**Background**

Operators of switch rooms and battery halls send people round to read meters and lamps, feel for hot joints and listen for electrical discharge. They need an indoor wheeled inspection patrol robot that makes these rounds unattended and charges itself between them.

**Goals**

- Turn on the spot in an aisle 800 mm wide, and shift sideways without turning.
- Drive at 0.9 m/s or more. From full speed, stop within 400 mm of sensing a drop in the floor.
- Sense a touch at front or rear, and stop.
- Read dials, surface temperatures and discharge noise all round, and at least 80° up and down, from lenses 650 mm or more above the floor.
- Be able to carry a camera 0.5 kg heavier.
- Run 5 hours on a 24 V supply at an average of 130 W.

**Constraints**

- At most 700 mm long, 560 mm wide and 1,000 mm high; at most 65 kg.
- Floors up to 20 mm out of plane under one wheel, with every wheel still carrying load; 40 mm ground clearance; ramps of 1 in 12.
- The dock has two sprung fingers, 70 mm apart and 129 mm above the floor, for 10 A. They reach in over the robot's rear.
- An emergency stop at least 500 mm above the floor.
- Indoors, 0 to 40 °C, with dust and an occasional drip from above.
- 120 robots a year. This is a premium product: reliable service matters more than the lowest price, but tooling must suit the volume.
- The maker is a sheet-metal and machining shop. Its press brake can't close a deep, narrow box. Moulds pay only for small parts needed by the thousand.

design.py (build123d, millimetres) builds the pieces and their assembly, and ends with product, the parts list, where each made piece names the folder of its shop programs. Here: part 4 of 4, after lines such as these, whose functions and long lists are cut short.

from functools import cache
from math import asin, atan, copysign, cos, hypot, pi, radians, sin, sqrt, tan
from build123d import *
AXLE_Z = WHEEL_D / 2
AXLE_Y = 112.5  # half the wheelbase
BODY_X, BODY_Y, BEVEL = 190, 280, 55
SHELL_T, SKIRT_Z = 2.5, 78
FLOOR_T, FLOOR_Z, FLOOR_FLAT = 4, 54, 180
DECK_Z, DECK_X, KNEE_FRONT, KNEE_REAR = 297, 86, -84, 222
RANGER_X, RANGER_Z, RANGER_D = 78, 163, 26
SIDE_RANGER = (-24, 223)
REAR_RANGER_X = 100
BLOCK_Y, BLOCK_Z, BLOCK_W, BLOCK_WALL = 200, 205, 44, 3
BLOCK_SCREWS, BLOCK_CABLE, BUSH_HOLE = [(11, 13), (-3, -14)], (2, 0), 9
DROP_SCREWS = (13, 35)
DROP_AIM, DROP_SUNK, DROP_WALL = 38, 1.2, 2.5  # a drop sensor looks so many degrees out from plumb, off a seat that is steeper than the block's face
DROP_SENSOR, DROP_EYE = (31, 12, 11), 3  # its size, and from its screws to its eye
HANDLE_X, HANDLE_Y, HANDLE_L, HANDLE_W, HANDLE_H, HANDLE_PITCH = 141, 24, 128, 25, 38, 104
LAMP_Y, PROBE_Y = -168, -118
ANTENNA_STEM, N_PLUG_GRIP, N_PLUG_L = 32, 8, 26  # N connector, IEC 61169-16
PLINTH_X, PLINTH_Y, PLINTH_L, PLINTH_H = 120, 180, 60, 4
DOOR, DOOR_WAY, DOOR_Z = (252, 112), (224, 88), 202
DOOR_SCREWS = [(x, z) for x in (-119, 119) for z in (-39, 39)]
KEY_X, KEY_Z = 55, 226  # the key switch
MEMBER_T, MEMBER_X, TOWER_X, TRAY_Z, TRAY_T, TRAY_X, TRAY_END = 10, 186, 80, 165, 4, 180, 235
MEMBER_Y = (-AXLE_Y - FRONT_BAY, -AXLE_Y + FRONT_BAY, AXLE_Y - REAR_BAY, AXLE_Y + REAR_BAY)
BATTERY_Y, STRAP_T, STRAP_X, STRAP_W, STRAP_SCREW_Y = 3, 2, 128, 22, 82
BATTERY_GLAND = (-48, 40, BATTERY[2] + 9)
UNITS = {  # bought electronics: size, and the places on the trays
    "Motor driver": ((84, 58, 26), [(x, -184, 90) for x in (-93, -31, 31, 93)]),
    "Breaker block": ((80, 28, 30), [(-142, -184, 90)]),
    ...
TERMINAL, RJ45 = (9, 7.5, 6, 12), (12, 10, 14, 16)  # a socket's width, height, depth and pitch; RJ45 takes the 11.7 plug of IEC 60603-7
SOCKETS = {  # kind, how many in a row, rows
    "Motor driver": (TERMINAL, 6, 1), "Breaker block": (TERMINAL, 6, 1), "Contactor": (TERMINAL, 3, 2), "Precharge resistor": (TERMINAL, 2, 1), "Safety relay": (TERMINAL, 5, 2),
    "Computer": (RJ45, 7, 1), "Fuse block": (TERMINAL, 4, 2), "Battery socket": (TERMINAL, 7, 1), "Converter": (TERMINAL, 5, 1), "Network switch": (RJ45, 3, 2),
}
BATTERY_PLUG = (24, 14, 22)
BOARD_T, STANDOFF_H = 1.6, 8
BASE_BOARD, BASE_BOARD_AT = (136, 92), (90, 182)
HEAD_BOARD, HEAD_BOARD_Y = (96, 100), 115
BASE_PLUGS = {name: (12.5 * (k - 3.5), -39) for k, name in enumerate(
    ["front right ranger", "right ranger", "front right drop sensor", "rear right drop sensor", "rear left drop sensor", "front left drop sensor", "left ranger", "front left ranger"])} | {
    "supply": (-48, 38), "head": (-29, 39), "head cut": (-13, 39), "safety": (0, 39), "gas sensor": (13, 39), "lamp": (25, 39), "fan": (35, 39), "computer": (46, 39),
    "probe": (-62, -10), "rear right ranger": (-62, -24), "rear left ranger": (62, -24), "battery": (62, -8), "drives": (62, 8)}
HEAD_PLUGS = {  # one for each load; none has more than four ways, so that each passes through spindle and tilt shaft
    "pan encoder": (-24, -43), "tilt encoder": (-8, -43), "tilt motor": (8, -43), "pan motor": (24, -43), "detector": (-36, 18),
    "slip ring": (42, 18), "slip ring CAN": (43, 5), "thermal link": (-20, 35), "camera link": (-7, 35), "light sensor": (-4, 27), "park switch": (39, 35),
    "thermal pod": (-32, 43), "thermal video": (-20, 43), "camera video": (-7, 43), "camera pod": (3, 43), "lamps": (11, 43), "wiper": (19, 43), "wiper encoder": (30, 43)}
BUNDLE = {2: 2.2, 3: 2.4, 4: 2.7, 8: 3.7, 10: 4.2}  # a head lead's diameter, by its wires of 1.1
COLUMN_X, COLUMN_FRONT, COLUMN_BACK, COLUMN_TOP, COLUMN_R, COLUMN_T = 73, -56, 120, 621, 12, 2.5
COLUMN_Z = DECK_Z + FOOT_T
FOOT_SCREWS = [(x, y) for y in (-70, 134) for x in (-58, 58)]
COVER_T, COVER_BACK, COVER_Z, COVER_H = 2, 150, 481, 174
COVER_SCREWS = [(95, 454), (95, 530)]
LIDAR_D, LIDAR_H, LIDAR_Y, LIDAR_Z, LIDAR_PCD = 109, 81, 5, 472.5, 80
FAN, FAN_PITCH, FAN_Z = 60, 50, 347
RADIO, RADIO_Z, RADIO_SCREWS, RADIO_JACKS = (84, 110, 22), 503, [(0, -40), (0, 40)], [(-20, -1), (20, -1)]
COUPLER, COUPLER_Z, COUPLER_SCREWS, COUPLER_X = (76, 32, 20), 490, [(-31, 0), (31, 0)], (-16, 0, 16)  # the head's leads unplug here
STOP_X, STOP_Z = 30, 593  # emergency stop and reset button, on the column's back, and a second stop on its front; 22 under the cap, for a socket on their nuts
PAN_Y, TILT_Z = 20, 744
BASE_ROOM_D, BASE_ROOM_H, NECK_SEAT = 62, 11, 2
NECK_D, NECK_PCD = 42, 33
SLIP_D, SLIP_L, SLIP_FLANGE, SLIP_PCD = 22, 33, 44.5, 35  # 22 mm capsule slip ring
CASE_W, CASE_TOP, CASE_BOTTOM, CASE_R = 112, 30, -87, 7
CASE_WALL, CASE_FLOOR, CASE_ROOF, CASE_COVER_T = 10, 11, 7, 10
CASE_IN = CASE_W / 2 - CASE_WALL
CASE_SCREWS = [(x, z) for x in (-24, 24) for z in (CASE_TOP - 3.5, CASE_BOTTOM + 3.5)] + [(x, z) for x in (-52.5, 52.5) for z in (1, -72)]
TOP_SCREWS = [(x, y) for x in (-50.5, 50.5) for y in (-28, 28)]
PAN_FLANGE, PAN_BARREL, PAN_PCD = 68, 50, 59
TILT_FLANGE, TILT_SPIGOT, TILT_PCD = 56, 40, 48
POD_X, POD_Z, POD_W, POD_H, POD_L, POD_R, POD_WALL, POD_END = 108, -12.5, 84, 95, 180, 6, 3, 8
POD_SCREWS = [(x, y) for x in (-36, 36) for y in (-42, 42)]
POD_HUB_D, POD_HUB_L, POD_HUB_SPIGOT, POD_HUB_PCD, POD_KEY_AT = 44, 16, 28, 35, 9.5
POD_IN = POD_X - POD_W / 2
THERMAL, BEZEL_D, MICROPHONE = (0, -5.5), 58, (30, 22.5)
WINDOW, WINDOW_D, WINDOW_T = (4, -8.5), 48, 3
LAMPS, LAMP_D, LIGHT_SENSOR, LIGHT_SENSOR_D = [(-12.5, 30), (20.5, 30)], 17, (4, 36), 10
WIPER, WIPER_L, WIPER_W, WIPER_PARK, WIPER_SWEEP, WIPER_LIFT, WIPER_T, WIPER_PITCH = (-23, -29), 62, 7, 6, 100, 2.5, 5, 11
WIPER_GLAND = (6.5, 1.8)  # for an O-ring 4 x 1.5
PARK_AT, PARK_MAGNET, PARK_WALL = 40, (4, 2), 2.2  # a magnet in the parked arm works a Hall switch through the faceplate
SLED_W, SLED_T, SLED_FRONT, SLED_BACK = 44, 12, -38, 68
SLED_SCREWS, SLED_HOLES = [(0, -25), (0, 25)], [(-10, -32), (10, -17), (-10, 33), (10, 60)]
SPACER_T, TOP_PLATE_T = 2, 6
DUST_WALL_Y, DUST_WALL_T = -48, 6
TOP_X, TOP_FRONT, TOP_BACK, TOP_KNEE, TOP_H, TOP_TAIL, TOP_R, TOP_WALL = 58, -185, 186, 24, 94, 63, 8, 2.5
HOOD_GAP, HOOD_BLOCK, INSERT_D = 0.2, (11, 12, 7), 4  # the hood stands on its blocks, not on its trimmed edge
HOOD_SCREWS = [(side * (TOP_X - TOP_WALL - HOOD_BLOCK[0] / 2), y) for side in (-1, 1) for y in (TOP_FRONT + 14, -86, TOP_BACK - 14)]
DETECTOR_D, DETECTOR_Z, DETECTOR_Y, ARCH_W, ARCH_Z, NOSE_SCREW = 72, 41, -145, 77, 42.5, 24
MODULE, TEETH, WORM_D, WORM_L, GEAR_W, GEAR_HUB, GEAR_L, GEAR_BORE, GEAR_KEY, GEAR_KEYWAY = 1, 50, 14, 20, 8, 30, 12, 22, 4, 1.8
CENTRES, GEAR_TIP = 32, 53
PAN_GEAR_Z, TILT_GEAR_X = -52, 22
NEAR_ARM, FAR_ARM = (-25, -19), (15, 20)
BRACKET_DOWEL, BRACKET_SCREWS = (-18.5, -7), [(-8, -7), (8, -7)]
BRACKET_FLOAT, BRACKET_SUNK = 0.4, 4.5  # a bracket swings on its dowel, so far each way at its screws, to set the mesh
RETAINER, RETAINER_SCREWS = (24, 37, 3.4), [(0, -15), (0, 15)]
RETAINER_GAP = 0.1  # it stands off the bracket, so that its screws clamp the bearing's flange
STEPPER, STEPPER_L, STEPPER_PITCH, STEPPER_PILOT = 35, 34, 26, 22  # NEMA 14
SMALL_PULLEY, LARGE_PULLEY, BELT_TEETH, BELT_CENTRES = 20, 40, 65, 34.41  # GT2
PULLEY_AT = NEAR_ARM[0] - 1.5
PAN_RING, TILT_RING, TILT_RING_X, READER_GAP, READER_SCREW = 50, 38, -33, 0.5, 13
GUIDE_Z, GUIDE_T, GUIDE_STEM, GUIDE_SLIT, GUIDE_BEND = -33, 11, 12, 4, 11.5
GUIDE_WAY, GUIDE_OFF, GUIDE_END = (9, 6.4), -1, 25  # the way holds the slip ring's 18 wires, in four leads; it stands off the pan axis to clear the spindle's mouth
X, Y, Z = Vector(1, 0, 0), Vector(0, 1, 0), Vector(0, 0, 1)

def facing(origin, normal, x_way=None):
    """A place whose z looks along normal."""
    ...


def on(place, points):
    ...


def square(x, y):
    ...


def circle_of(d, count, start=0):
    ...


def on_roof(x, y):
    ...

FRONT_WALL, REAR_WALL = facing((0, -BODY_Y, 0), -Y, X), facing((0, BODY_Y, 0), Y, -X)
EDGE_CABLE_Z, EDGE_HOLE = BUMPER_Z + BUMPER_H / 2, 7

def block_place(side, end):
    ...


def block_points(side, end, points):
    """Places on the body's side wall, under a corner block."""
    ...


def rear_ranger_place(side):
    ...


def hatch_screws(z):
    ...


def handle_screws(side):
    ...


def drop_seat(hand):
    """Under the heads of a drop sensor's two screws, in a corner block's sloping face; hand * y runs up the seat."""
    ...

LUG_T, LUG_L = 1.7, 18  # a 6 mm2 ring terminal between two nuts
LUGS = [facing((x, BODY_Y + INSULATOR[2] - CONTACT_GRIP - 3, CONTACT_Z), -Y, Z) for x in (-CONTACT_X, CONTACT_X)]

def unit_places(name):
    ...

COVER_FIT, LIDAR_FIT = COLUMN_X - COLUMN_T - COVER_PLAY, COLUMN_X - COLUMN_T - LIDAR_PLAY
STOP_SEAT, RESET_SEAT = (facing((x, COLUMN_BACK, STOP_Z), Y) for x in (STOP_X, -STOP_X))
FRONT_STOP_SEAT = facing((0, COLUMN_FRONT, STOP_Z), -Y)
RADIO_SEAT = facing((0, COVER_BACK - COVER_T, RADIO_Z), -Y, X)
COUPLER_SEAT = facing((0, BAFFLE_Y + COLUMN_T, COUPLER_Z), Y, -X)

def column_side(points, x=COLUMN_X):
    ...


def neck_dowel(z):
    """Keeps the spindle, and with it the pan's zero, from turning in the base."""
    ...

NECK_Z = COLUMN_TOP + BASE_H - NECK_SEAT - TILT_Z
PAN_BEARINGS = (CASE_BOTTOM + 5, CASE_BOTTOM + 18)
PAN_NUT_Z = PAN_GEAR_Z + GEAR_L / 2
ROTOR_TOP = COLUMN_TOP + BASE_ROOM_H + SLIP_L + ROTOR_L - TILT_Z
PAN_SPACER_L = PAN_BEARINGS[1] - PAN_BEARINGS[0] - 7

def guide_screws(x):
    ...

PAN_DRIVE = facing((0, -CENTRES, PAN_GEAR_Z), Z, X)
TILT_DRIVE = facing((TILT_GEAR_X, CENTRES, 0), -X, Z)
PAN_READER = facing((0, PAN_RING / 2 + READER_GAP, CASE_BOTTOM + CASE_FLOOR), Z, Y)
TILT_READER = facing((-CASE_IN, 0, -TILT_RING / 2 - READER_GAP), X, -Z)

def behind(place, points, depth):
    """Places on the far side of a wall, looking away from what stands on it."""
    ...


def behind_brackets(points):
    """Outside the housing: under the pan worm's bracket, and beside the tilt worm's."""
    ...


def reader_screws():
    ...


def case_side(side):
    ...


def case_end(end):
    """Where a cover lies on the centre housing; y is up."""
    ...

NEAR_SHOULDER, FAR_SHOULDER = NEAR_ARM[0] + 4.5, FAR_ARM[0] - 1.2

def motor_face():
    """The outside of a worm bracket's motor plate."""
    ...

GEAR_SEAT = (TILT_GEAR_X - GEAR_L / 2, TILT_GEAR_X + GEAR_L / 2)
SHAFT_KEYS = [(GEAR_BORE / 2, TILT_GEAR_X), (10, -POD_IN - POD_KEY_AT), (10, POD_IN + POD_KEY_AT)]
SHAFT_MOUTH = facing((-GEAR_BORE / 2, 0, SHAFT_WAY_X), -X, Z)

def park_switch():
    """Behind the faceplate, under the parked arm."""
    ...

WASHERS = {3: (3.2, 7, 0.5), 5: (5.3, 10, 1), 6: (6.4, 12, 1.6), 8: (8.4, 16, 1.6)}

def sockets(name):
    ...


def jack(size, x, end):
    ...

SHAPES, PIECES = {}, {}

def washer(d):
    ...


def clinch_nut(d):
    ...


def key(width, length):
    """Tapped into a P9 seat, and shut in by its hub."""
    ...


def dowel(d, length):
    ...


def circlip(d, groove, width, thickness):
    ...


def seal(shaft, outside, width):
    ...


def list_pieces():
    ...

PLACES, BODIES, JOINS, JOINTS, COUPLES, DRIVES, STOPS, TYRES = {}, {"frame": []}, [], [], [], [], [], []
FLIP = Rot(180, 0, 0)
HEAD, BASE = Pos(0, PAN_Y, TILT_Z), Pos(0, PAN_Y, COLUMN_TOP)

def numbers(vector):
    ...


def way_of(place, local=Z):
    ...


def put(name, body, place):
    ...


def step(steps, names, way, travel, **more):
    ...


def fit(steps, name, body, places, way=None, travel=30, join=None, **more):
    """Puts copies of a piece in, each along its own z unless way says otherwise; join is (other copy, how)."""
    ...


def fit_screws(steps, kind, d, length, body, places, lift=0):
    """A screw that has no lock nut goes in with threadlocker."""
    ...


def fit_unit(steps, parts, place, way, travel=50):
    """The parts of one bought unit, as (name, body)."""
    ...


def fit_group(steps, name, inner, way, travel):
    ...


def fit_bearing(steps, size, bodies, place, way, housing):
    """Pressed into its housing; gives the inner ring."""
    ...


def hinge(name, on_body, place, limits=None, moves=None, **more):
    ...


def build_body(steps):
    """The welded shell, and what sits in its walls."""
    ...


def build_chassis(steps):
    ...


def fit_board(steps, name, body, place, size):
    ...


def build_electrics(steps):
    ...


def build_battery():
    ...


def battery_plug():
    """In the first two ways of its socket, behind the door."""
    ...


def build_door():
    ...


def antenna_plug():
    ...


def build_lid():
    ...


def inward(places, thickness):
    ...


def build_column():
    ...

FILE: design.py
def fit_worm_drive(order, axis, housing, wheel):
    """Stepper, 2:1 belt and worm on their bracket, which is swung on its dowel until the play is out, and then screwed tight."""
    steps, worm, rotor, k = [], f"{axis} worm", f"{axis} motor", ("pan", "tilt").index(axis)
    frame, side, speed = HEAD * (PAN_DRIVE, TILT_DRIVE)[k], (1, -1)[k], (40, 30)[k]  # the wheel lies at side * y
    bracket = fit(steps, f"{axis.title()} worm bracket", "head", frame)
    spindle, along = frame * facing((0, 0, 0), X, Y * side), way_of(frame, X)
    motor_at = frame * facing((NEAR_ARM[1], 0, BELT_CENTRES), -X, Z)
    motor = fit_unit(steps, [("Head stepper", "head"), ("Head stepper shaft", rotor)], motor_at, along, 60)
    screws, seated = on(frame * motor_face(), square(STEPPER_PITCH / 2, STEPPER_PITCH / 2)), []
    fit(steps, washer(3), "head", screws, travel=5)
    fit_screws(steps, "Cap screw", 3, 10, "head", screws, WASHERS[3][2])
    shaft = fit(seated, "Worm", worm, spindle)
    for size, z, way in (("F686", FAR_SHOULDER, along), ("F626", PULLEY_AT, -along)):
        JOINS.append([fit_bearing(seated, size, ("head", worm), spindle * Pos(0, 0, z), way, bracket), shaft, "press"])
    fit_group(steps, worm, seated, -along, 70)
    retainer = frame * facing((NEAR_ARM[0] - RETAINER_GAP, 0, 0), -X, Y)
    fit(steps, "Bearing retainer", "head", retainer)
    fit_screws(steps, "Cap screw", 3, 8, "head", on(retainer, RETAINER_SCREWS), RETAINER[2])
    pulleys = []
    for name, body, z, flat in (("Worm pulley", worm, 0, 3), ("Motor pulley", rotor, BELT_CENTRES, 2)):
        place = frame * facing((PULLEY_AT, 0, z), -X, Z if z else Y)
        pulleys.append(fit(steps, name, body, place))
        fit_screws(steps, "Set screw", 3, 5, body, [place * facing((flat + 5, 0, 3.7), X)])
    belt = put("Belt", "head", frame * facing((PULLEY_AT - 11.5, 0, 0), -X, Z))
    steps.append({"put": [belt], "in_place": "wound"})  # endless: it slides on together with both pulleys
    hinge(worm, "head", spindle)
    hinge(rotor, "head", facing(motor_at.position, along))
    COUPLES.append({"follows": worm, "drive": axis, "ratio": TEETH, "between": [shaft, wheel]})
    COUPLES.append({"follows": rotor, "drive": worm, "between": pulleys[::-1], "belt": belt})
    DRIVES.append({"joint": axis, "by": motor, "rated": 3, "peak": 6, "speed": speed, "brake": True})  # no brake: the 4 deg worm locks itself
    fit_group(order, f"{axis} drive", steps, -Y * side, 60)
    fit(order, dowel(5, 16), "head", HEAD * behind_brackets([BRACKET_DOWEL])[k][0] * Pos(0, 0, -16), travel=17, join=(housing, "press"))
    fit_screws(order, "Cap screw", 4, 16, "head", [HEAD * place for place in behind_brackets(BRACKET_SCREWS)[k]], -BRACKET_SUNK)


def build_pod(side):
    steps, x, inside, plate = [], side * POD_X, [], []
    tube, hub = HEAD * facing((x, 0, POD_Z), -Y * side, X * side), HEAD * facing((side * POD_IN, 0, 0), X * side, Y)
    shell = fit(steps, "Pod tube", "pods", tube)
    fit(steps, "Pod hub", "pods", hub, travel=20)
    fit_screws(steps, "Button screw", 4, 12, "pods", behind(hub, circle_of(POD_HUB_PCD, 4, 45), 0))
    fit(steps, "Pod plug", "pods", tube * facing((POD_W / 2, -POD_Z, 0), X), join=(shell, "snap"))
    sled = HEAD * Pos(x, 0, POD_Z - POD_H / 2 + POD_WALL)
    fit(inside, "Sled", "pods", sled)
    fit(inside, "Zoom camera" if side > 0 else "Thermal camera", "pods", sled * Pos(0, 0, SLED_T))
    fit(inside, "Video encoder", "pods", sled * Pos(0, 0, SLED_T))
    fit_screws(inside, "Countersunk screw", 3, 16, "pods", behind(sled, SLED_HOLES, 0))
    fit_group(steps, f"camera {side + 2}", inside, -Y, 190)
    fit_screws(steps, "Button screw", 4, 12, "pods", behind(sled, SLED_SCREWS, POD_WALL))
    front = pod_end(side, -1)
    face = front * Pos(0, 0, POD_END)
    faceplate = fit(plate, "Camera faceplate" if side > 0 else "Thermal faceplate", "pods", front)
    if side > 0:
        fit(plate, "Camera window", "pods", face * Pos(*WINDOW, -WINDOW_T), join=(faceplate, "glue"))
        fit(plate, "Camera lamp", "pods", on(face, LAMPS), join=(faceplate, "glue"))
        fit(plate, "Light sensor", "pods", face * Pos(*LIGHT_SENSOR), join=(faceplate, "glue"))
        fit(plate, "Park switch", "pods", front * park_switch() * Pos(0, 0, PARK_WALL - POD_END), travel=10, join=(faceplate, "glue"))
        pivot = front * Pos(*WIPER)
        fit(plate, "Wiper seal", "pods", pivot * Pos(0, 0, WIPER_GLAND[1] / 2), Y, 10)
        motor = [put("Wiper motor", "pods", pivot), put("Wiper motor shaft", "wiper", pivot * Rot(0, 0, WIPER_PARK - 90))]
        step(plate, motor, Y, 30)
        fit_screws(plate, "Cap screw", 2, 12, "pods", on(pivot, circle_of(WIPER_PITCH, 2)), POD_END)
        arm = pivot * Pos(0, 0, POD_END + WIPER_LIFT) * Rot(0, 0, WIPER_PARK)
        wiper = []
        holder = fit(wiper, "Wiper arm", "wiper", arm)
        fit(wiper, "Wiper blade", "wiper", arm * facing((WIPER_W / 2, WIPER_L - 2, WIPER_T), X, Y), travel=5, join=(holder, "glue"))
        fit(wiper, "Park magnet", "wiper", arm * Pos(0, PARK_AT), Y, 5, (holder, "glue"))
        fit_group(plate, "wiper", wiper, -Y, 15)
        fit_screws(plate, "Set screw", 2.5, 3, "wiper", [arm * facing((0, -4.5, WIPER_T / 2), -Y)])
        hinge("wiper", "pods", pivot * FLIP, [0, WIPER_SWEEP])
        DRIVES.append({"joint": "wiper", "by": motor, "rated": 0.2, "peak": 0.4, "speed": 160})
    else:
        bezel = fit(plate, "Lens bezel", "pods", face * Pos(*THERMAL), join=(faceplate, "glue"))
        fit(plate, "Germanium window", "pods", face * Pos(*THERMAL, -5), Y, 15, (bezel, "glue"))
        fit(plate, "Microphone", "pods", face * Pos(*MICROPHONE), join=(faceplate, "glue"))
    fit_group(steps, f"faceplate {side + 2}", plate, -Y, 50)
    fit_screws(steps, "Countersunk screw", 2.5, 14, "pods", on(face, POD_SCREWS))
    return steps, hub


def pod_end(side, end):
    return HEAD * facing((side * POD_X, end * (POD_L / 2 - POD_END), POD_Z), Y * end, X * -end)


def build_head_core():
    steps, guide = [], []
    under, room = HEAD * facing((0, 0, CASE_BOTTOM), -Z, X), BASE * Pos(0, 0, BASE_ROOM_H)
    housing = fit(steps, "Centre housing", "head", HEAD)

    # Pan: the housing turns round the fixed spindle.
    cartridge = fit(steps, "Pan cartridge", "head", under * FLIP, -Z, 40)
    fit_screws(steps, "Countersunk screw", 3, 10, "head", on(under, circle_of(PAN_PCD, 4, 45)))
    rings = [fit_bearing(steps, "6806", ("head", "frame"), HEAD * Pos(0, 0, PAN_BEARINGS[0]), -Z, cartridge)]
    fit(steps, "Pan spacer", "frame", HEAD * Pos(0, 0, PAN_BEARINGS[1] - PAN_SPACER_L))
    rings.append(fit_bearing(steps, "6806", ("head", "frame"), HEAD * Pos(0, 0, PAN_BEARINGS[1]), Z, cartridge))
    fit(steps, seal(35, 42, 4), "head", HEAD * Pos(0, 0, CASE_BOTTOM + 0.5), -Z, join=(cartridge, "press"))
    spindle = fit(steps, "Pan spindle", "frame", HEAD, -Z, 70)
    JOINS.extend([ring, spindle, "press"] for ring in rings)
    fit(steps, "Pan encoder ring", "frame", HEAD * Pos(0, 0, PAN_BEARINGS[1] + 7))
    fit(steps, key(GEAR_KEY, 10), "frame", HEAD * facing((0, 2.5 - GEAR_BORE / 2, PAN_GEAR_Z - 1), -Y, Z), join=(spindle, "press"))
    wheel = fit(steps, "Worm wheel", "frame", HEAD * facing((0, 0, PAN_GEAR_Z), Z, -Y))
    fit(steps, "Spindle nut", "frame", HEAD * Pos(0, 0, PAN_NUT_Z))  # 20 N m
    for reader, places in zip((PAN_READER, TILT_READER), reader_screws()):
        fit(steps, "Encoder reader", "head", HEAD * reader, Y, 70)
        fit_screws(steps, "Countersunk screw", 3, 16, "head", [HEAD * place for place in places])
    hinge("pan", "frame", HEAD, moves="head")
    fit_worm_drive(steps, "pan", housing, wheel)

    # Base and slip ring; its leads go up the spindle while the housing is open.
    fit(steps, dowel(3, 10), "frame", HEAD * neck_dowel(NECK_Z + 5)[0], travel=10, join=(spindle, "press"))
    fit(steps, "Pan base", "frame", BASE, -Z)
    fit_screws(steps, "Cap screw", 4, 12, "frame", behind(room, circle_of(NECK_PCD, 3), -5))
    fit_unit(steps, [("Slip ring", "frame"), ("Slip ring rotor", "head")], room, -Z, 60)
    fit_screws(steps, "Cap screw", 3, 8, "frame", behind(room, circle_of(SLIP_PCD, 3, 60), 2.5))
    body = fit(guide, "Lead guide", "head", HEAD)
    fit(guide, "Insert M3", "head", [HEAD * place for place in guide_screws(CASE_IN)], join=(body, "press"))
    fit_group(steps, "lead guide", guide, Z, 40)
    fit_screws(steps, "Countersunk screw", 3, 16, "head", [HEAD * place for place in guide_screws(CASE_W / 2)])

    # Tilt: the shaft goes through the wheel inside the housing.
    axis, inner = HEAD * facing((0, 0, 0), X, Y), []
    wheel = fit(steps, "Worm wheel", "pods", axis * Pos(0, 0, TILT_GEAR_X), Z, 60)
    shaft = fit(inner, "Tilt shaft", "pods", axis)
    keys = [axis * facing((r - 2.5, 0, z), X, Z) for r, z in SHAFT_KEYS]
    fit(inner, key(GEAR_KEY, 10), "pods", keys[0], join=(shaft, "press"))
    fit(inner, "Tilt encoder ring", "pods", axis * Pos(0, 0, TILT_RING_X - 2), -X, 60, (shaft, "glue"))
    fit_group(steps, "tilt shaft", inner, -X, 150)
    fit(steps, circlip(22, 21, 2.8, 1.2), "pods", axis * Pos(0, 0, GEAR_SEAT[1]), travel=60, join=(shaft, "snap"))
    fit(steps, "Cable bush", "pods", axis * SHAFT_MOUTH, join=(shaft, "glue"))
    for side in (-1, 1):
        inner, place = [], HEAD * case_side(side) * Pos(0, 0, -CASE_WALL)
        cartridge = fit(inner, "Tilt cartridge", "head", place)
        JOINS.append([fit_bearing(inner, "6804", ("head", "pods"), place, -X * side, cartridge), shaft, "press"])
        fit(inner, seal(20, 30, 5), "head", place * Pos(0, 0, 16) * FLIP, X * side, join=(cartridge, "press"))
        fit_group(steps, f"tilt bearing {side + 2}", inner, X * side, 45)
        fit_screws(steps, "Countersunk screw", 3, 16, "head", on(place * Pos(0, 0, CASE_WALL + 7), circle_of(TILT_PCD, 4, 45)))
    fit(steps, key(GEAR_KEY, 10), "pods", keys[1:], join=(shaft, "press"))
    hinge("tilt", "head", HEAD * facing((0, 0, 0), -X), [-90, 90], "pods")
    fit_worm_drive(steps, "tilt", housing, wheel)
    return steps


def build_head(steps):
    # Covers, cartridges and the pods' end plates close metal to metal, on a film of flange sealant
    for end in (-1, 1):
        fit(steps, "Housing cover", "head", HEAD * case_end(end))
        fit_screws(steps, "Cap screw", 3, 10, "head", on(HEAD * case_end(end), CASE_SCREWS), 5)
    for side in (-1, 1):
        pod, hub = build_pod(side)
        fit_group(steps, f"pod {side + 2}", pod, X * side, 30)
        fit_screws(steps, "Set screw", 4, 10, "pods", [hub * facing((21.5, 0, POD_KEY_AT), X)])
        fit(steps, "Pod back plate", "pods", pod_end(side, 1))
        fit_screws(steps, "Countersunk screw", 2.5, 14, "pods", on(pod_end(side, 1), POD_SCREWS), POD_END)

    top, inner, hood = HEAD * Pos(0, 0, CASE_TOP + SPACER_T + TOP_PLATE_T), [], []
    sled, nose = top * Pos(0, DETECTOR_Y), top * facing((0, TOP_FRONT - 3, DETECTOR_Z), -Y)
    fit(steps, "Top spacer", "head", HEAD * Pos(0, 0, CASE_TOP))
    fit(steps, "Top gasket", "head", HEAD * Pos(0, 0, CASE_TOP))
    plate = fit(steps, "Top plate", "head", top)
    fit_screws(steps, "Cap screw", 4, 14, "head", on(top, TOP_SCREWS))
    fit(steps, "Dust wall", "head", top * facing((0, DUST_WALL_Y, 0), -Y, X), Z, join=(plate, "glue"))
    fit_board(steps, "Head board", "head", top * Pos(0, HEAD_BOARD_Y), HEAD_BOARD)
    fit(inner, "Sled", "head", sled)
    step(inner, [put("Detector", "head", sled * Pos(0, 0, SLED_T)), put("Detector probe", "head", nose)], Z, 30)
    fit_screws(inner, "Countersunk screw", 3, 16, "head", behind(sled, SLED_HOLES[::3], 0))
    fit(inner, "Detector nose", "head", nose, travel=40)
    fit_screws(inner, "Cap screw", 2.5, 25, "head", on(nose, circle_of(2 * NOSE_SCREW, 2)), 17)
    fit_group(steps, "detector", inner, Z, 30)
    fit_screws(steps, "Countersunk screw", 4, 12, "head", behind(sled, SLED_SCREWS, TOP_PLATE_T))
    shell = fit(hood, "Hood", "head", top * Pos(0, 0, HOOD_GAP))
    blocks = fit(hood, "Hood block", "head", [top * Pos(x, y) * Rot(0, 0, 180 * (x < 0)) for x, y in HOOD_SCREWS], -Z, join=(shell, "glue"))
    JOINS.extend([*pair, "press"] for pair in zip(fit(hood, "Insert M3", "head", behind(top, HOOD_SCREWS, 0)), blocks))  # knurled, and melted in
    fit_group(steps, "hood", hood, Z, 100)
    for end in (-1, 1):
        fit_screws(steps, "Countersunk screw", 3, 12, "head", behind(top, [(x, y) for x, y in HOOD_SCREWS if y * end > 0], TOP_PLATE_T))


def build_robot():
    steps, cover = [], []
    build_body(steps)
    build_chassis(steps)
    build_electrics(steps)
    fit_group(steps, "lid", build_lid(), Z, 80)
    for side in (-1, 1):
        fit(steps, "Handle", "frame", on_roof(side * HANDLE_X, HANDLE_Y))
        fit_screws(steps, "Cap screw", 6, 20, "frame", handle_screws(side), 12)
    fit_group(steps, "column", build_column(), Z, 60)
    feet = on(Pos(0, 0, COLUMN_Z), FOOT_SCREWS)
    fit(steps, washer(8), "frame", feet)
    fit_screws(steps, "Cap screw", 8, 16, "frame", feet, 1.6)
    lid = fit(cover, "Rear cover", "frame", Pos())
    fit(cover, clinch_nut(6), "frame", inward(column_side(COVER_SCREWS, COVER_FIT), COVER_T), travel=5, join=(lid, "press"))
    fit(cover, "Radio", "frame", RADIO_SEAT)
    fit_screws(cover, "Button screw", 4, 8, "frame", behind(RADIO_SEAT, RADIO_SCREWS, COVER_T))
    fit_group(steps, "rear cover", cover, Y, 70)
    fit(steps, washer(6), "frame", column_side(COVER_SCREWS))
    fit_screws(steps, "Cap screw", 6, 12, "frame", column_side(COVER_SCREWS), 1.6)
    fit_group(steps, "battery", build_battery(), -Z, 200)
    fit_screws(steps, "Button screw", 5, 20, "frame", hatch_screws(FLOOR_Z - FLOOR_T))
    fit(steps, "Battery plug", "frame", battery_plug(), travel=10)
    fit_group(steps, "door", build_door(), Y, 50)
    fit_screws(steps, "Button screw", 4, 8, "frame", on(REAR_WALL * Pos(0, DOOR_Z), DOOR_SCREWS), SHELL_T)
    return steps


@cache
def piece(name):
    return SHAPES[name]()


def copies(name):
    return [piece(name).moved(place) for place in PLACES[name]]


# ---------------------------------------------------------------- cables, all
# They are tied into looms, with slack to lift off door, lid and column, to draw out a drive and to lower the battery; each is drawn single and taut
def cable(d, colour, points, body="frame", frame=Pos()):
    """Runs straight from point to point and bends at each. A number after a point is that bend's radius, and a name the body that it lies on from there."""
    stops, radii = [], []
    for point in points:
        body = next((word for word in point[3:] if isinstance(word, str)), body)
        radii.append(next((word for word in point[3:] if not isinstance(word, str)), 0))
        stops.append((body, (frame * Pos(*point[:3])).position))
    ways = [b - a for (_, a), (_, b) in zip(stops, stops[1:])]
    room = [way.length * (0.95 if k in (0, len(ways) - 1) else 0.48) for k, way in enumerate(ways)]
    through = [(*stops[0], ways[0])]
    for k, (name, point) in enumerate(stops[1:-1]):
        turn = tan(radians(ways[k].get_angle(ways[k + 1])) / 2)
        lead = radii[k + 1] * turn or min(max(4 * d * turn, 2 * d), *room[k:k + 2])
        through += [(name, point - ways[k].normalized() * lead, ways[k]), (name, point + ways[k + 1].normalized() * lead, ways[k + 1])]
    through.append((*stops[-1], ways[-1]))
    return {"d": d, "finish": f"{colour} rubber", "through": [[name, numbers(point), numbers(way.normalized())] for name, point, way in through]}


def in_loom(path, shift):
    """The points of one lead of a loom: it starts so far beside the loom's path, and keeps its place round each bend."""
    radii, path, shift = [point[3] for point in path[1:-1]], [Vector(point[:3]) for point in path], Vector(shift)
    ways = [(b - a).normalized() for a, b in zip(path, path[1:])]
    points = [tuple(path[0] + shift)]
    for point, radius, before, after in zip(path[1:], radii, ways, ways[1:]):
        mitre, inward = (before + after).normalized(), (after - before * after.dot(before)).normalized()
        points.append((*(point + shift - before * (shift.dot(mitre) / before.dot(mitre))), radius - shift.dot(inward)))
        shift -= mitre * (2 * shift.dot(mitre))
    return [*points, tuple(path[-1] + shift)]


def lead(place, length):
    """Leaves a place along its z."""
    return [tuple(place.position), tuple((place * Pos(0, 0, length)).position)]


def socket(unit, number, height, copy=0):
    """From one of a unit's sockets up to a height."""
    place = unit_places(unit)[copy] * Pos(*sockets(unit)[number], UNITS[unit][0][2] - SOCKETS[unit][0][2])
    return lead(place, height - place.position.Z)

def wall_socket(seat, size, x, end, length):
    return lead(seat * jack(size, x, end) * Pos(0, 0, -RJ45[2]), length)


def base_plug(name, height):
    top = TRAY_Z + TRAY_T + STANDOFF_H + BOARD_T
    return lead(Pos(*BASE_BOARD_AT, top) * Pos(*BASE_PLUGS[name]), height - top)


def head_plug(name, height):
    top = CASE_TOP + SPACER_T + TOP_PLATE_T + STANDOFF_H + BOARD_T
    return lead(Pos(0, HEAD_BOARD_Y, top) * Pos(*HEAD_PLUGS[name]), height - top)


def lane(x, z=250):
    """From front to rear over the battery, through both inner cross members."""
    return [(x, MEMBER_Y[1] - 14, z), (x, MEMBER_Y[2] + 14, z)]


def riser(x, y, top):
    """From the column down through the deck and back to the rear tray."""
    return [(x, y, top), (x, y, 262), (x, MEMBER_Y[2] + 14, 252)]


def power_cables():
    def down_column(seat, length, side):  # from a button's plug, past the lidar and forward over the battery
        x = side * (STOP_X + 26)
        return [*lead(seat * Pos(0, 0, -length) * FLIP, 20), (x, 58, 570), (x, 100, 560), (x, 100, 450), *riser(side * 14, -4, 380)[:2], (side * 14, MEMBER_Y[1] - 10, 252)]

    key_back, edge_back, (x, y, z) = BODY_Y + SHELL_T - 40, BODY_Y - 2 * SHELL_T, BATTERY_GLAND
    cables = [
        *[cable(5, colour, [*lead(facing((x + shift, BATTERY_Y + y, FLOOR_Z + z), Y), 100), *lead(battery_plug() * Pos(shift, 0, BATTERY_PLUG[2]), 40)[::-1]])
          for shift, colour in ((-6, "red"), (0, "grey"), (6, "black"))],  # plus, charge port and gauge, minus
        cable(5, "red", [*socket("Battery socket", 2, 216), *socket("Fuse block", 7, 216)[::-1]]),
        cable(5, "black", [*socket("Battery socket", 3, 226), *socket("Fuse block", 3, 226)[::-1]]),
        cable(3, "grey", [*socket("Battery socket", 4, 206), (120, 232, 206), *base_plug("battery", 206)[::-1]]),
        cable(5, "red", [*socket("Fuse block", 4, 254), *lane(-20, 254)[::-1], *socket("Contactor", 5, 254)[::-1]]),
        cable(5, "black", [*socket("Fuse block", 0, 254), *lane(26, 254)[::-1], (20, -140, 244), *socket("Breaker block", 4, 240)[::-1]]),
        cable(5, "red", [*socket("Contactor", 0, 246), *socket("Breaker block", 5, 246)[::-1]]),
        cable(3, "red", [*socket("Fuse block", 2, KEY_Z), (KEY_X - 5, 189, KEY_Z), (KEY_X - 5, key_back, KEY_Z)]),
        cable(3, "red", [(KEY_X + 5, key_back, KEY_Z), (KEY_X + 5, 135, KEY_Z), (0, 128, KEY_Z), *socket("Converter", 4, 222)[::-1]]),
        cable(3, "black", [*socket("Fuse block", 5, 216), (-18, 177, 216), (-18, 128, 216), *socket("Converter", 3, 216)[::-1]]),
        cable(4, "black", [*socket("Converter", 0, 238), *socket("Computer", 0, 238)[::-1]]),
        cable(4, "black", [*socket("Converter", 1, 222), *socket("Network switch", 0, 222)[::-1]]),
        cable(4, "black", [*socket("Converter", 2, 228), (-10, 125, 228), *base_plug("supply", 214)[::-1]]),
        cable(4, "yellow", [*down_column(STOP_SEAT, 42, 1), *socket("Safety relay", 5, 252)[::-1]]),
        cable(4, "yellow", [*lead(FRONT_STOP_SEAT * Pos(0, 0, -42) * FLIP, 16), *lead(STOP_SEAT * Pos(-6, 0, -42) * FLIP, 48)[::-1]]),  # puts both stops in series
        cable(3, "yellow", [*down_column(RESET_SEAT, 40, -1), *socket("Safety relay", 6, 244)[::-1]]),
        cable(3, "yellow", [(0, -edge_back, EDGE_CABLE_Z), (0, -250, EDGE_CABLE_Z), (0, -246, 215), (35, -150, 240), *socket("Safety relay", 1, 244)[::-1]]),
        cable(3, "yellow", [(0, edge_back, EDGE_CABLE_Z), (0, 250, EDGE_CABLE_Z), (80, 246, EDGE_CABLE_Z), (80, 246, 256), *lane(46, 256)[::-1], *socket("Safety relay", 9, 252)[::-1]]),
        cable(4, "yellow", [*socket("Safety relay", 0, 258), *socket("Contactor", 2, 258)[::-1]]),
        cable(4, "yellow", [*socket("Safety relay", 2, 240), *socket("Motor driver", 4, 240, 3)[::-1]]),
        cable(4, "yellow", [*socket("Safety relay", 7, 244), *lane(58, 250), *base_plug("safety", 244)[::-1]]),
        cable(4, "yellow", [*socket("Safety relay", 8, 240), *lane(46, 240), *base_plug("head cut", 240)[::-1]]),
        cable(2.5, "red", [*socket("Fuse block", 1, 243), (34, 160, 243), *lane(34, 243)[::-1], *socket("Safety relay", 3, 243)[::-1]]),  # precharge, behind its 1 A fuse
        cable(2.5, "red", [*socket("Safety relay", 4, 266), *socket("Precharge resistor", 1, 266)[::-1]]),
        cable(2.5, "red", [*socket("Precharge resistor", 0, 236), *socket("Contactor", 1, 236)[::-1]]),
        cable(3, "violet", [*socket("Motor driver", 1, 222, 3), (100, -150, 236), *lane(52, 255), *base_plug("drives", 236)[::-1]]),
    ]
    for k in range(4):  # each driver has its own feed; CAN and safe torque off go from one to the next
        cables.append(cable(6, "black", [*socket("Breaker block", 3 - k, 230 - 3 * k), *socket("Motor driver", 2, 230 - 3 * k, k)[::-1]]))
    for k in range(3):
        cables += [cable(d, colour, [*socket("Motor driver", a, 210, k), *socket("Motor driver", b, 210, k + 1)[::-1]]) for d, colour, a, b in ((4, "yellow", 4, 3), (3, "violet", 1, 0))]
    for number, colour, lug in zip((5, 6), ("red", "black"), LUGS):
        cables.append(cable(4, colour, [*lead(lug * facing((LUG_L, 0, 2.75), X), 60), *socket("Battery socket", number, 207)[::-1]]))
    for copy, (side, end) in enumerate([(-1, 1), (-1, -1), (1, -1), (1, 1)]):
        y, x = end * AXLE_Y, side * 4.5
        down = [(x, y + 3, 252 if end > 0 else 236), (x, y + 3, 158), (side * 26, y, 140), (side * 26, y, AXLE_Z + 25, "frame" if end > 0 else "rocker")]
        cables.append(cable(7, "orange", [*socket("Motor driver", 5, 236, copy), *([(side * 14, -135, 250), (x, -70, 252)] if end > 0 else []), *down]))
    return cables


def sensor_cables():
    cables = []
    for side, hand in ((-1, "right"), (1, "left")):
        def aft(name, x, z):  # along the side wall, past the battery
            return [(side * x, 40, z), (side * x, 118, z), *([(-125, 122, z + 22)] if side < 0 else []), *base_plug(name, z + 22)[::-1]]

        cables.append(cable(3, "grey", [(side * RANGER_X, 31 - BODY_Y, RANGER_Z + 8), (side * RANGER_X, 31 - BODY_Y, 205), (side * 158, -222, 207), (side * 168, -150, 196), *aft(f"front {hand} ranger", 168, 196)]))
        cables.append(cable(3, "grey", [(side * (BODY_X - 16), *SIDE_RANGER), (side * 164, *SIDE_RANGER), *aft(f"{hand} ranger", 168, 210)]))
        cables.append(cable(3, "grey", [*lead(rear_ranger_place(side) * Pos(0, 0, -16) * FLIP, 16), (side * REAR_RANGER_X, BODY_Y - 32, 220), *base_plug(f"rear {hand} ranger", 220)[::-1]]))
        for end, where in ((-1, "front"), (1, "rear")):
            sensor = block_place(side, end) * drop_seat(-side * end) * Pos(DROP_SCREWS[1], (DROP_EYE - DROP_SENSOR[1]) * side * end, -DROP_WALL - 7)
            hole, name = block_points(side, end, [BLOCK_CABLE])[0], f"{where} {hand} drop sensor"
            inside = aft(name, 174, BLOCK_Z) if end < 0 else [(side * 140, 170, 228), *base_plug(name, 228)[::-1]]
            cables.append(cable(2.5, "grey", [tuple(sensor.position), *lead(hole * Pos(0, 0, 14) * FLIP, 30), *inside]))
    plugs = base_plug("head", 244), socket("Network switch", 4, 228), socket("Network switch", 5, 234)
    for x, wires, d, colour, plug in zip(COUPLER_X, (10, 4, 4), (5, 4, 4), ("black", "blue", "blue"), plugs):
        upper = wall_socket(COUPLER_SEAT, COUPLER, x, 1, 78)  # the slip ring's own leads go behind the lidar to the coupler, and sheathed cables on down
        cables.append(cable(BUNDLE[wires], colour, [*lead(BASE * Pos(-x / 3, 0, BASE_ROOM_H - 2.5) * FLIP, 60), *upper[::-1]]))
        cables.append(cable(d, colour, [*wall_socket(COUPLER_SEAT, COUPLER, x, -1, 50), *riser(-x / 2, 20, 390), *plug[::-1]]))
    data, aerial = (wall_socket(RADIO_SEAT, RADIO, *at, 46) for at in RADIO_JACKS[::-1])
    return cables + [
        cable(3, "grey", [*lead(on_roof(0, LAMP_Y) * Pos(0, 0, -18) * FLIP, 16), *lane(34), *base_plug("lamp", 244)[::-1]]),
        cable(3, "grey", [*lead(on_roof(0, PROBE_Y) * Pos(0, 0, -16) * FLIP, 14), *lane(40), *base_plug("probe", 248)[::-1]]),
        cable(4, "grey", [(0, PLINTH_Y, DECK_Z + PLINTH_H), (0, PLINTH_Y, 264), *base_plug("gas sensor", 250)[::-1]]),
        cable(4, "blue", [*socket("Computer", 6, 232), *base_plug("computer", 226)[::-1]]),
        cable(5, "blue", [*socket("Computer", 4, 236), *socket("Network switch", 1, 236)[::-1]]),
        cable(2.5, "black", [(FAN / 2, COLUMN_BACK - 10, FAN_Z), (48, COLUMN_BACK - 10, FAN_Z), *riser(20, 16, FAN_Z), *base_plug("fan", 248)[::-1]]),
        cable(5, "blue", [*riser(0, LIDAR_Y, LIDAR_Z), *socket("Network switch", 2, 248)[::-1]]),
        cable(4, "blue", [*data, (20, 85, data[1][2]), *riser(14, 26, 370), *socket("Network switch", 3, 232)[::-1]]),
        cable(3, "black", [*aerial, (-20, 85, aerial[1][2]), *riser(-14, 26, 370), (-60, 120, 262), *lead(antenna_plug() * facing((18, 0, 5 - N_PLUG_L), X), 30)[::-1]]),
    ]


def ring_cables():
    """The slip ring's 18 wires: through the lead guide, round the tilt wheel, and up through the hatch."""
    path = [(GUIDE_OFF, 0, ROTOR_TOP), (GUIDE_OFF, 0, GUIDE_Z, GUIDE_BEND), (38, 0, GUIDE_Z, 12), (38, -41, GUIDE_Z, 12), (38, -41, -10, 14), (12, -29, 14, 14), (12, -29, 50)]
    leads = [("slip ring", 8, "black", (0, 2.5), 66), ("slip ring CAN", 2, "violet", (2, 0.15), 88), ("thermal link", 4, "blue", (-1.4, -2.3), 70), ("camera link", 4, "blue", (1.4, -2.3), 76)]
    cables = []
    for name, wires, colour, shift, height in leads:
        *loom, (x, y, _) = in_loom(path, shift)
        cables.append(cable(BUNDLE[wires], colour, [*loom, (x, y, height), *head_plug(name, height)[::-1]], "head", HEAD))
    return cables


def pod_cables():
    """Nine leads go down the hatch and into the tilt shaft, three by three; their bow in the hood gives for a quarter turn each way. Each ends on its load."""
    front, encoder_top = -POD_L / 2, POD_Z - POD_H / 2 + POD_WALL + SLED_T + 20
    lamps = [(POD_X + u, front + 13, POD_Z + v) for u, v in LAMPS]
    light = (POD_X + LIGHT_SENSOR[0], front + 11, POD_Z + LIGHT_SENSOR[1])
    park = (POD_X + park_switch().position.X, front + PARK_WALL + 12, POD_Z + park_switch().position.Y)
    wiper_x, wiper_back, wiper_z = POD_X + WIPER[0] - 4, front + POD_END + 38, POD_Z + WIPER[1]

    def to_encoder(x, y, z):
        return [(x, y, z), (x, 34, z), (x, 34, encoder_top)]

    def to_faceplate(x, y, z, end):  # over the camera
        return [(x, y, z), (x, -18, 12), (end[0], -44, max(end[2], 12)), (end[0], -60, end[2]), end]

    def to_wiper(x, y, z, level):  # down behind the camera, and under the hub
        return [(x, y, z), (x, y, level), (wiper_x, y, level), (wiper_x, wiper_back, level)]

    leads = [  # plug, wires, colour, column and row in the shaft's slot, height in the hood, and its way in the pod
        ("thermal pod", 2, "black", -1, -1, 80, lambda y, z: to_encoder(-POD_X - 6, y, z)),
        ("thermal video", 4, "blue", -1, 1, 72, lambda y, z: to_encoder(-POD_X + 6, y, z)),
        ("camera video", 4, "blue", -1, 0, 78, lambda y, z: to_encoder(POD_X + 14, y, z)),
        ("camera pod", 2, "black", 0, 1, 62, lambda y, z: to_encoder(POD_X + 8, y, z)),
        ("park switch", 3, "grey", 0, 0, 70, lambda y, z: to_faceplate(POD_X + 18, y, z, park)),
        ("wiper encoder", 4, "grey", 0, -1, 82, lambda y, z: to_wiper(POD_X + 2, y, z, wiper_z - 2)),
        ("lamps", 2, "red", 1, 1, 62, lambda y, z: to_faceplate(POD_X - 12, y, z, lamps[0])),
        ("light sensor", 2, "grey", 1, 0, 74, lambda y, z: to_faceplate(POD_X + 4, y, z, light)),
        ("wiper", 2, "red", 1, -1, 78, lambda y, z: to_wiper(POD_X - 6, y, z, wiper_z + 3))]
    path, cables = [(37, -10, 0), (37, -26, 0, 12), (29, -26, 34, 20), (29, -26, 50)], []
    for name, wires, colour, column, row, height, in_pod in leads:
        (x, _, z), *loom, (top_x, top_y, _) = in_loom(path, (3 * column, 0, 2.8 * row))
        shaft = (x, -2.8 * column, z, 3 * BUNDLE[wires], "pods")
        cables.append(cable(BUNDLE[wires], colour, [*head_plug(name, height), (top_x, top_y, height), *loom[::-1], shaft, *in_pod(*shaft[1:3])], "head", HEAD))
    microphone = (MICROPHONE[0] - POD_X, front + 9, POD_Z + MICROPHONE[1])
    (x0, y, z), (x1, _, _) = lamps
    inside = [
        *[(3, "grey", [(side * POD_X + 8, -11, encoder_top - 10), (side * POD_X + 8, 25, encoder_top - 10)]) for side in (-1, 1)],
        (BUNDLE[2], "red", [(x0 + 4, y, z), (x0 + 4, y + 10, z), (x1, y + 10, z), (x1, y, z)]),  # from lamp to lamp
        (BUNDLE[2], "grey", [microphone, (microphone[0], -55, 16), (4 - POD_X, 0, 18), (4 - POD_X, 52, 10), (4 - POD_X, 52, encoder_top)])]
    return cables + [cable(*one, "pods", HEAD) for one in inside]


def head_cables():
    return ring_cables() + pod_cables() + [cable(*one, "head", HEAD) for one in (
        (3, "black", [(0, -CENTRES + 4, PAN_GEAR_Z + BELT_CENTRES + STEPPER / 2), (0, -CENTRES + 4, 58), *head_plug("pan motor", 58)[::-1]]),
        (3, "black", [(-12, CENTRES - 4, NEAR_ARM[1] + STEPPER_L), (-12, CENTRES - 4, 60), *head_plug("tilt motor", 68)[::-1]]),
        (2.5, "grey", [(-9, 35, -66), (-39, 35, -66), (-39, 30, 5), (-31, 29, 24), (-31, 29, 60), *head_plug("pan encoder", 68)[::-1]]),
        (2.5, "grey", [(-38, 9, -28), (-38, 24, -28), (-38, 24, 5), (-32, 23, 24), (-32, 23, 64), *head_plug("tilt encoder", 72)[::-1]]),
        (4, "black", [(0, TOP_FRONT + 115, 79), (0, -30, 79), *head_plug("detector", 79)[::-1]]))]


if __name__ == "__main__":
    list_pieces()
    order = build_robot()
    assembly = Compound(children=[
        *copies("Body shell"),  # Body shell
        *copies("Floor"),  # Floor
        *copies("Rear wall"),  # Rear wall
        *copies("Bumper rail"),  # Bumper rail
        *copies("Bumper gusset"),  # Bumper gusset
        *copies("Rating plate"),  # Rating plate
        *copies("Corner block B"),  # Corner block B
        *copies("Corner block A"),  # Corner block A
        *copies("Contact block"),  # Contact block
        *copies("Charging contact"),  # Charging contact
        *copies("Axle beam"),  # Axle beam
        *copies("Inner cross member"),  # Inner cross member
        *copies("Outer cross member"),  # Outer cross member
        *copies("Rocker pin"),  # Rocker pin
        *copies("Bearing housing"),  # Bearing housing
        *copies("Stub axle"),  # Stub axle
        *copies("Wheel hub"),  # Wheel hub
        *copies("Left hand plate"),  # Left hand plate
        *copies("Roller sleeve"),  # Roller sleeve
        *copies("Roller"),  # Roller
        *copies("Roller spacer"),  # Roller spacer
        *copies("Right hand plate"),  # Right hand plate
        *copies("Front tray"),  # Front tray
        *copies("Rear tray"),  # Rear tray
        *copies("Base board"),  # Base board
        *copies("Battery strap"),  # Battery strap
        *copies("Battery pad"),  # Battery pad
        *copies("Bridge"),  # Bridge
        *copies("Lid"),  # Lid
        *copies("Lid front"),  # Lid front
        *copies("Lid rear"),  # Lid rear
        *copies("Deck collar"),  # Deck collar
        *copies("Antenna wedge"),  # Antenna wedge
        *copies("Antenna backing"),  # Antenna backing
        *copies("Plinth"),  # Plinth
        *copies("Column shell"),  # Column shell
        *copies("Column side"),  # Column side
        *copies("Lidar shelf"),  # Lidar shelf
        *copies("Column cap"),  # Column cap
        *copies("Column back"),  # Column back
        *copies("Column foot"),  # Column foot
        *copies("Lidar bracket"),  # Lidar bracket
        *copies("Centre housing"),  # Centre housing
        *copies("Pan cartridge"),  # Pan cartridge
        *copies("Pan spacer"),  # Pan spacer
        *copies("Pan spindle"),  # Pan spindle
        *copies("Worm wheel"),  # Worm wheel
        *copies("Pan worm bracket"),  # Pan worm bracket
        *copies("Worm"),  # Worm
        *copies("Bearing retainer"),  # Bearing retainer
        *copies("Pan base"),  # Pan base
        *copies("Lead guide"),  # Lead guide
        *copies("Tilt shaft"),  # Tilt shaft
        *copies("Cable bush"),  # Cable bush
        *copies("Tilt cartridge"),  # Tilt cartridge
        *copies("Tilt worm bracket"),  # Tilt worm bracket
        *copies("Housing cover"),  # Housing cover
        *copies("Pod tube"),  # Pod tube
        *copies("Pod hub"),  # Pod hub
        *copies("Sled"),  # Sled
        *copies("Thermal faceplate"),  # Thermal faceplate
        *copies("Lens bezel"),  # Lens bezel
        *copies("Pod back plate"),  # Pod back plate
        *copies("Camera faceplate"),  # Camera faceplate
        *copies("Wiper arm"),  # Wiper arm
        *copies("Wiper blade"),  # Wiper blade
        *copies("Top spacer"),  # Top spacer
        *copies("Top gasket"),  # Top gasket
        *copies("Top plate"),  # Top plate
        *copies("Dust wall"),  # Dust wall
        *copies("Head board"),  # Head board
        *copies("Detector nose"),  # Detector nose
        *copies("Hood"),  # Hood
        *copies("Hood block"),  # Hood block
        *copies("Rear cover"),  # Rear cover
        *copies("Battery hatch"),  # Battery hatch
        *copies("Service door"),  # Service door
        *copies("Clinch nut M4"),  # Clinch nut M4
        *copies("Safety edge"),  # Safety edge
        *copies("Ranger"),  # Ranger
        *copies("Panel nut M18"),  # Panel nut M18
        *copies("Drop sensor"),  # Drop sensor
        *copies("Button screw M3x8"),  # Button screw M3x8
        *copies("Tapping screw"),  # Tapping screw
        *copies("Side ranger"),  # Side ranger
        *copies("Countersunk screw M4x20"),  # Countersunk screw M4x20
        *copies("Lock nut M4"),  # Lock nut M4
        *copies("Thin nut M6"),  # Thin nut M6
        *copies("Ring terminal"),  # Ring terminal
        *copies("Lock nut M6"),  # Lock nut M6
        *copies("Rocker bush"),  # Rocker bush
        *copies("Countersunk screw M4x12"),  # Countersunk screw M4x12
        *copies("Clinch nut M6"),  # Clinch nut M6
        *copies("Countersunk screw M6x18"),  # Countersunk screw M6x18
        *copies("Washer M6"),  # Washer M6
        *copies("Button screw M6x20"),  # Button screw M6x20
        *copies("Button screw M5x16"),  # Button screw M5x16
        *copies("Bearing 6005 outer"),  # Bearing 6005 outer
        *copies("Bearing 6005 inner"),  # Bearing 6005 inner
        *copies("Lip seal 30"),  # Lip seal 30
        *copies("Circlip 25"),  # Circlip 25
        *copies("Key 6x20"),  # Key 6x20
        *copies("Gear motor"),  # Gear motor
        *copies("Gear motor shaft"),  # Gear motor shaft
        *copies("Cap screw M5x35"),  # Cap screw M5x35
        *copies("Hex bolt M6x16"),  # Hex bolt M6x16
        *copies("Cap screw M5x18"),  # Cap screw M5x18
        *copies("Lock nut M5"),  # Lock nut M5
        *copies("Roller bolt"),  # Roller bolt
        *copies("Hub washer"),  # Hub washer
        *copies("Button screw M8x20"),  # Button screw M8x20
        *copies("Grommet 30"),  # Grommet 30
        *copies("Buffer"),  # Buffer
        *copies("Motor driver"),  # Motor driver
        *copies("Cap screw M4x6"),  # Cap screw M4x6
        *copies("Breaker block"),  # Breaker block
        *copies("Contactor"),  # Contactor
        *copies("Precharge resistor"),  # Precharge resistor
        *copies("Safety relay"),  # Safety relay
        *copies("Cap screw M5x16"),  # Cap screw M5x16
        *copies("Standoff"),  # Standoff
        *copies("Cap screw M3x6"),  # Cap screw M3x6
        *copies("Computer"),  # Computer
        *copies("Fuse block"),  # Fuse block
        *copies("Battery socket"),  # Battery socket
        *copies("Converter"),  # Converter
        *copies("Network switch"),  # Network switch
        *copies("Countersunk screw M5x16"),  # Countersunk screw M5x16
        *copies("Dowel 6x16"),  # Dowel 6x16
        *copies("Lamp base"),  # Lamp base
        *copies("Lamp dome"),  # Lamp dome
        *copies("Panel nut M22"),  # Panel nut M22
        *copies("Climate probe"),  # Climate probe
        *copies("Panel nut M12"),  # Panel nut M12
        *copies("Antenna foot"),  # Antenna foot
        *copies("Antenna rod"),  # Antenna rod
        *copies("Antenna cap"),  # Antenna cap
        *copies("Panel nut M16"),  # Panel nut M16
        *copies("Antenna plug"),  # Antenna plug
        *copies("Gas sensor"),  # Gas sensor
        *copies("Button screw M4x16"),  # Button screw M4x16
        *copies("Handle"),  # Handle
        *copies("Cap screw M6x20"),  # Cap screw M6x20
        *copies("Emergency stop"),  # Emergency stop
        *copies("Emergency stop head"),  # Emergency stop head
        *copies("Lidar trim"),  # Lidar trim
        *copies("Head coupler"),  # Head coupler
        *copies("Button screw M4x8"),  # Button screw M4x8
        *copies("Lidar"),  # Lidar
        *copies("Cap screw M4x10"),  # Cap screw M4x10
        *copies("Cap screw M4x8"),  # Cap screw M4x8
        *copies("Fan"),  # Fan
        *copies("Fan guard"),  # Fan guard
        *copies("Button screw M4x25"),  # Button screw M4x25
        *copies("Countersunk screw M3x10"),  # Countersunk screw M3x10
        *copies("Bearing 6806 outer"),  # Bearing 6806 outer
        *copies("Bearing 6806 inner"),  # Bearing 6806 inner
        *copies("Lip seal 35"),  # Lip seal 35
        *copies("Pan encoder ring"),  # Pan encoder ring
        *copies("Key 4x10"),  # Key 4x10
        *copies("Spindle nut"),  # Spindle nut
        *copies("Encoder reader"),  # Encoder reader
        *copies("Countersunk screw M3x16"),  # Countersunk screw M3x16
        *copies("Head stepper"),  # Head stepper
        *copies("Head stepper shaft"),  # Head stepper shaft
        *copies("Washer M3"),  # Washer M3
        *copies("Cap screw M3x10"),  # Cap screw M3x10
        *copies("Bearing F686 outer"),  # Bearing F686 outer
        *copies("Bearing F686 inner"),  # Bearing F686 inner
        *copies("Bearing F626 outer"),  # Bearing F626 outer
        *copies("Bearing F626 inner"),  # Bearing F626 inner
        *copies("Cap screw M3x8"),  # Cap screw M3x8
        *copies("Worm pulley"),  # Worm pulley
        *copies("Set screw M3x5"),  # Set screw M3x5
        *copies("Motor pulley"),  # Motor pulley
        *copies("Belt"),  # Belt
        *copies("Dowel 5x16"),  # Dowel 5x16
        *copies("Cap screw M4x16"),  # Cap screw M4x16
        *copies("Cap screw M6x16"),  # Cap screw M6x16
        *copies("Dowel 3x10"),  # Dowel 3x10
        *copies("Cap screw M4x12"),  # Cap screw M4x12
        *copies("Slip ring"),  # Slip ring
        *copies("Slip ring rotor"),  # Slip ring rotor
        *copies("Insert M3"),  # Insert M3
        *copies("Tilt encoder ring"),  # Tilt encoder ring
        *copies("Circlip 22"),  # Circlip 22
        *copies("Bearing 6804 outer"),  # Bearing 6804 outer
        *copies("Bearing 6804 inner"),  # Bearing 6804 inner
        *copies("Lip seal 20"),  # Lip seal 20
        *copies("Button screw M4x12"),  # Button screw M4x12
        *copies("Pod plug"),  # Pod plug
        *copies("Thermal camera"),  # Thermal camera
        *copies("Video encoder"),  # Video encoder
        *copies("Germanium window"),  # Germanium window
        *copies("Microphone"),  # Microphone
        *copies("Countersunk screw M2.5x14"),  # Countersunk screw M2.5x14
        *copies("Set screw M4x10"),  # Set screw M4x10
        *copies("Zoom camera"),  # Zoom camera
        *copies("Camera window"),  # Camera window
        *copies("Camera lamp"),  # Camera lamp
        *copies("Light sensor"),  # Light sensor
        *copies("Park switch"),  # Park switch
        *copies("Wiper seal"),  # Wiper seal
        *copies("Wiper motor"),  # Wiper motor
        *copies("Wiper motor shaft"),  # Wiper motor shaft
        *copies("Cap screw M2x12"),  # Cap screw M2x12
        *copies("Park magnet"),  # Park magnet
        *copies("Set screw M2.5x3"),  # Set screw M2.5x3
        *copies("Cap screw M4x14"),  # Cap screw M4x14
        *copies("Detector"),  # Detector
        *copies("Detector probe"),  # Detector probe
        *copies("Cap screw M2.5x25"),  # Cap screw M2.5x25
        *copies("Countersunk screw M3x12"),  # Countersunk screw M3x12
        *copies("Washer M8"),  # Washer M8
        *copies("Cap screw M8x16"),  # Cap screw M8x16
        *copies("Radio"),  # Radio
        *copies("Cap screw M6x12"),  # Cap screw M6x12
        *copies("Battery"),  # Battery
        *copies("Countersunk screw M5x12"),  # Countersunk screw M5x12
        *copies("Button screw M5x20"),  # Button screw M5x20
        *copies("Battery plug"),  # Battery plug
        *copies("Reset button"),  # Reset button
        *copies("Key switch"),  # Key switch
    ])

    product = {
        "name": "Mecanum-wheel inspection patrol robot",
        "yearly": 120,
        "pieces": {name: PIECES[name] for name in PLACES},
        "bodies": BODIES,
        "joins": JOINS,
        "joints": JOINTS,
        "stops": STOPS,
        "couples": COUPLES,
        "drives": DRIVES,
        "tools": [{"on": "Camera faceplate-1", "at": [POD_X + WINDOW[0], PAN_Y - POD_L / 2, TILT_Z + POD_Z + WINDOW[1]], "payload_kg": 0.5}],
        "rolls": {"along": [0, -1, 0], "wheels": TYRES},  # it also drives sideways and turns on the spot
        # 24 V: battery (25.6 V), its plug, 50 A fuse, contactor and breaker block (6 mm2); from there each motor driver has its own 15 A breaker and
        #   feed (1.5 mm2). Each motor takes 5.5 A, and its driver limits it to 11 A.
        #   A 10 ohm resistor charges the drivers before the contactor closes, from a 1 A fuse of its own in the fuse block (1 mm2). The safety relay
        #   closes that branch for 1 s only; into a shorted bus it draws 2.6 A, which blows the fuse.
        #   An orange cable takes phases, brake and encoder from each driver to its gear motor; violet is the drivers' CAN from the base board.
        #   The charging contacts (10 A) go through the same plug to the battery's charge port, which is fused and leaves them dead off the dock.
        #   The base board reads charge, current, temperature and the charger's presence from the battery over RS-485.
        #   A 10 A fuse and the key switch feed the converter.
        # Stop (yellow): the safety relay's inputs are the two emergency stops in series, the front edge, the rear edge, the reset button and the contactor's mirror contact.
        #   Stop or edge opens it at once, whatever the boards do. Its five safety contacts are the drivers' two torque-off channels, the contactor's coil,
        #   the precharge and the head's motor rail; the brakes close. Its signal contact tells the base board, and the computer runs on.
        #   Only the reset button starts it again. Held, that button bridges a pressed edge, never the stop, for 2 s, while the robot backs off.
        #   Brakes (4 x 4 N m, 2.7 m/s2) and the drivers' ramps (2.5 m/s2) stay under the 4.2 m/s2 that lift an axle.
        #   From 1.06 m/s it stops in 330 mm (226 braking, 71 for a drop sensor's frame, 34 for board, CAN and driver). A drop sensor's outer row lies
        #   wholly over a drop 425 ahead of the wheel. Sideways it is held to 0.5 m/s: 100 against 130.
        #   Within 0.4 m of what lidar or rangers see, and always in reverse, it creeps at 0.1 m/s. An edge then stops it in 9 mm (3 to switch,
        #   4 for relay and brakes to act, 2 braking), within its stroke of 12; nothing rigid stands within 14 of its face.
        # 12 V: the converter (8 A) feeds the computer, the network switch (which powers lidar and radio) and the base board, on leads that bear 8 A.
        #   The base board fuses each thinner branch: six rangers 0.5 A; lamp, buzzer, fan and gas sensor 1.1 A; safety relay and contactor coil 1.1 A;
        #   the head's cameras and logic 2 A; the head's motors 2 A, by way of the safety relay.
        #   The slip ring's 18 ways reach the head board in four leads: power (two for each 12 V rail, four for 0 V), CAN (two), and each camera's Ethernet (four).
        #   The head board drives both steppers (A4988, 1 A a phase), the wiper (DRV8871) and the lamps, and feeds the detector. Each pod's video encoder has
        #   a power and an Ethernet lead, and feeds its camera; the microphone feeds the thermal pod's. Lamps, light sensor, wiper motor, its two-channel
        #   encoder and the park switch, on which the wiper homes, each have their own lead and plug.
        # 5 V and 3.3 V: a regulator each on both boards (0.3 A), for drop sensors, climate probe, encoders, park switch and light sensor.
        "cables": power_cables() + sensor_cables() + head_cables(),
        "order": order,
        "show": [
            {"move": {"roll": 400}, "seconds": 1.5},
            {"move": {"pan": -70, "tilt": 35}, "seconds": 1.2},
            {"light": True, "seconds": 0.3},
            {"move": {"wiper": WIPER_SWEEP}, "seconds": 0.7},
            {"move": {"wiper": 0}, "seconds": 0.7},
            {"move": {"pan": 110, "tilt": -60}, "seconds": 1.6},
            {"move": {"pan": 0, "tilt": 0, "roll": 0}, "seconds": 1.5},
        ],
        "spec": {"grams": 53000, "size": [503, None, 876], "volts": 24, "watts": 130, "run_hours": 5},
    }
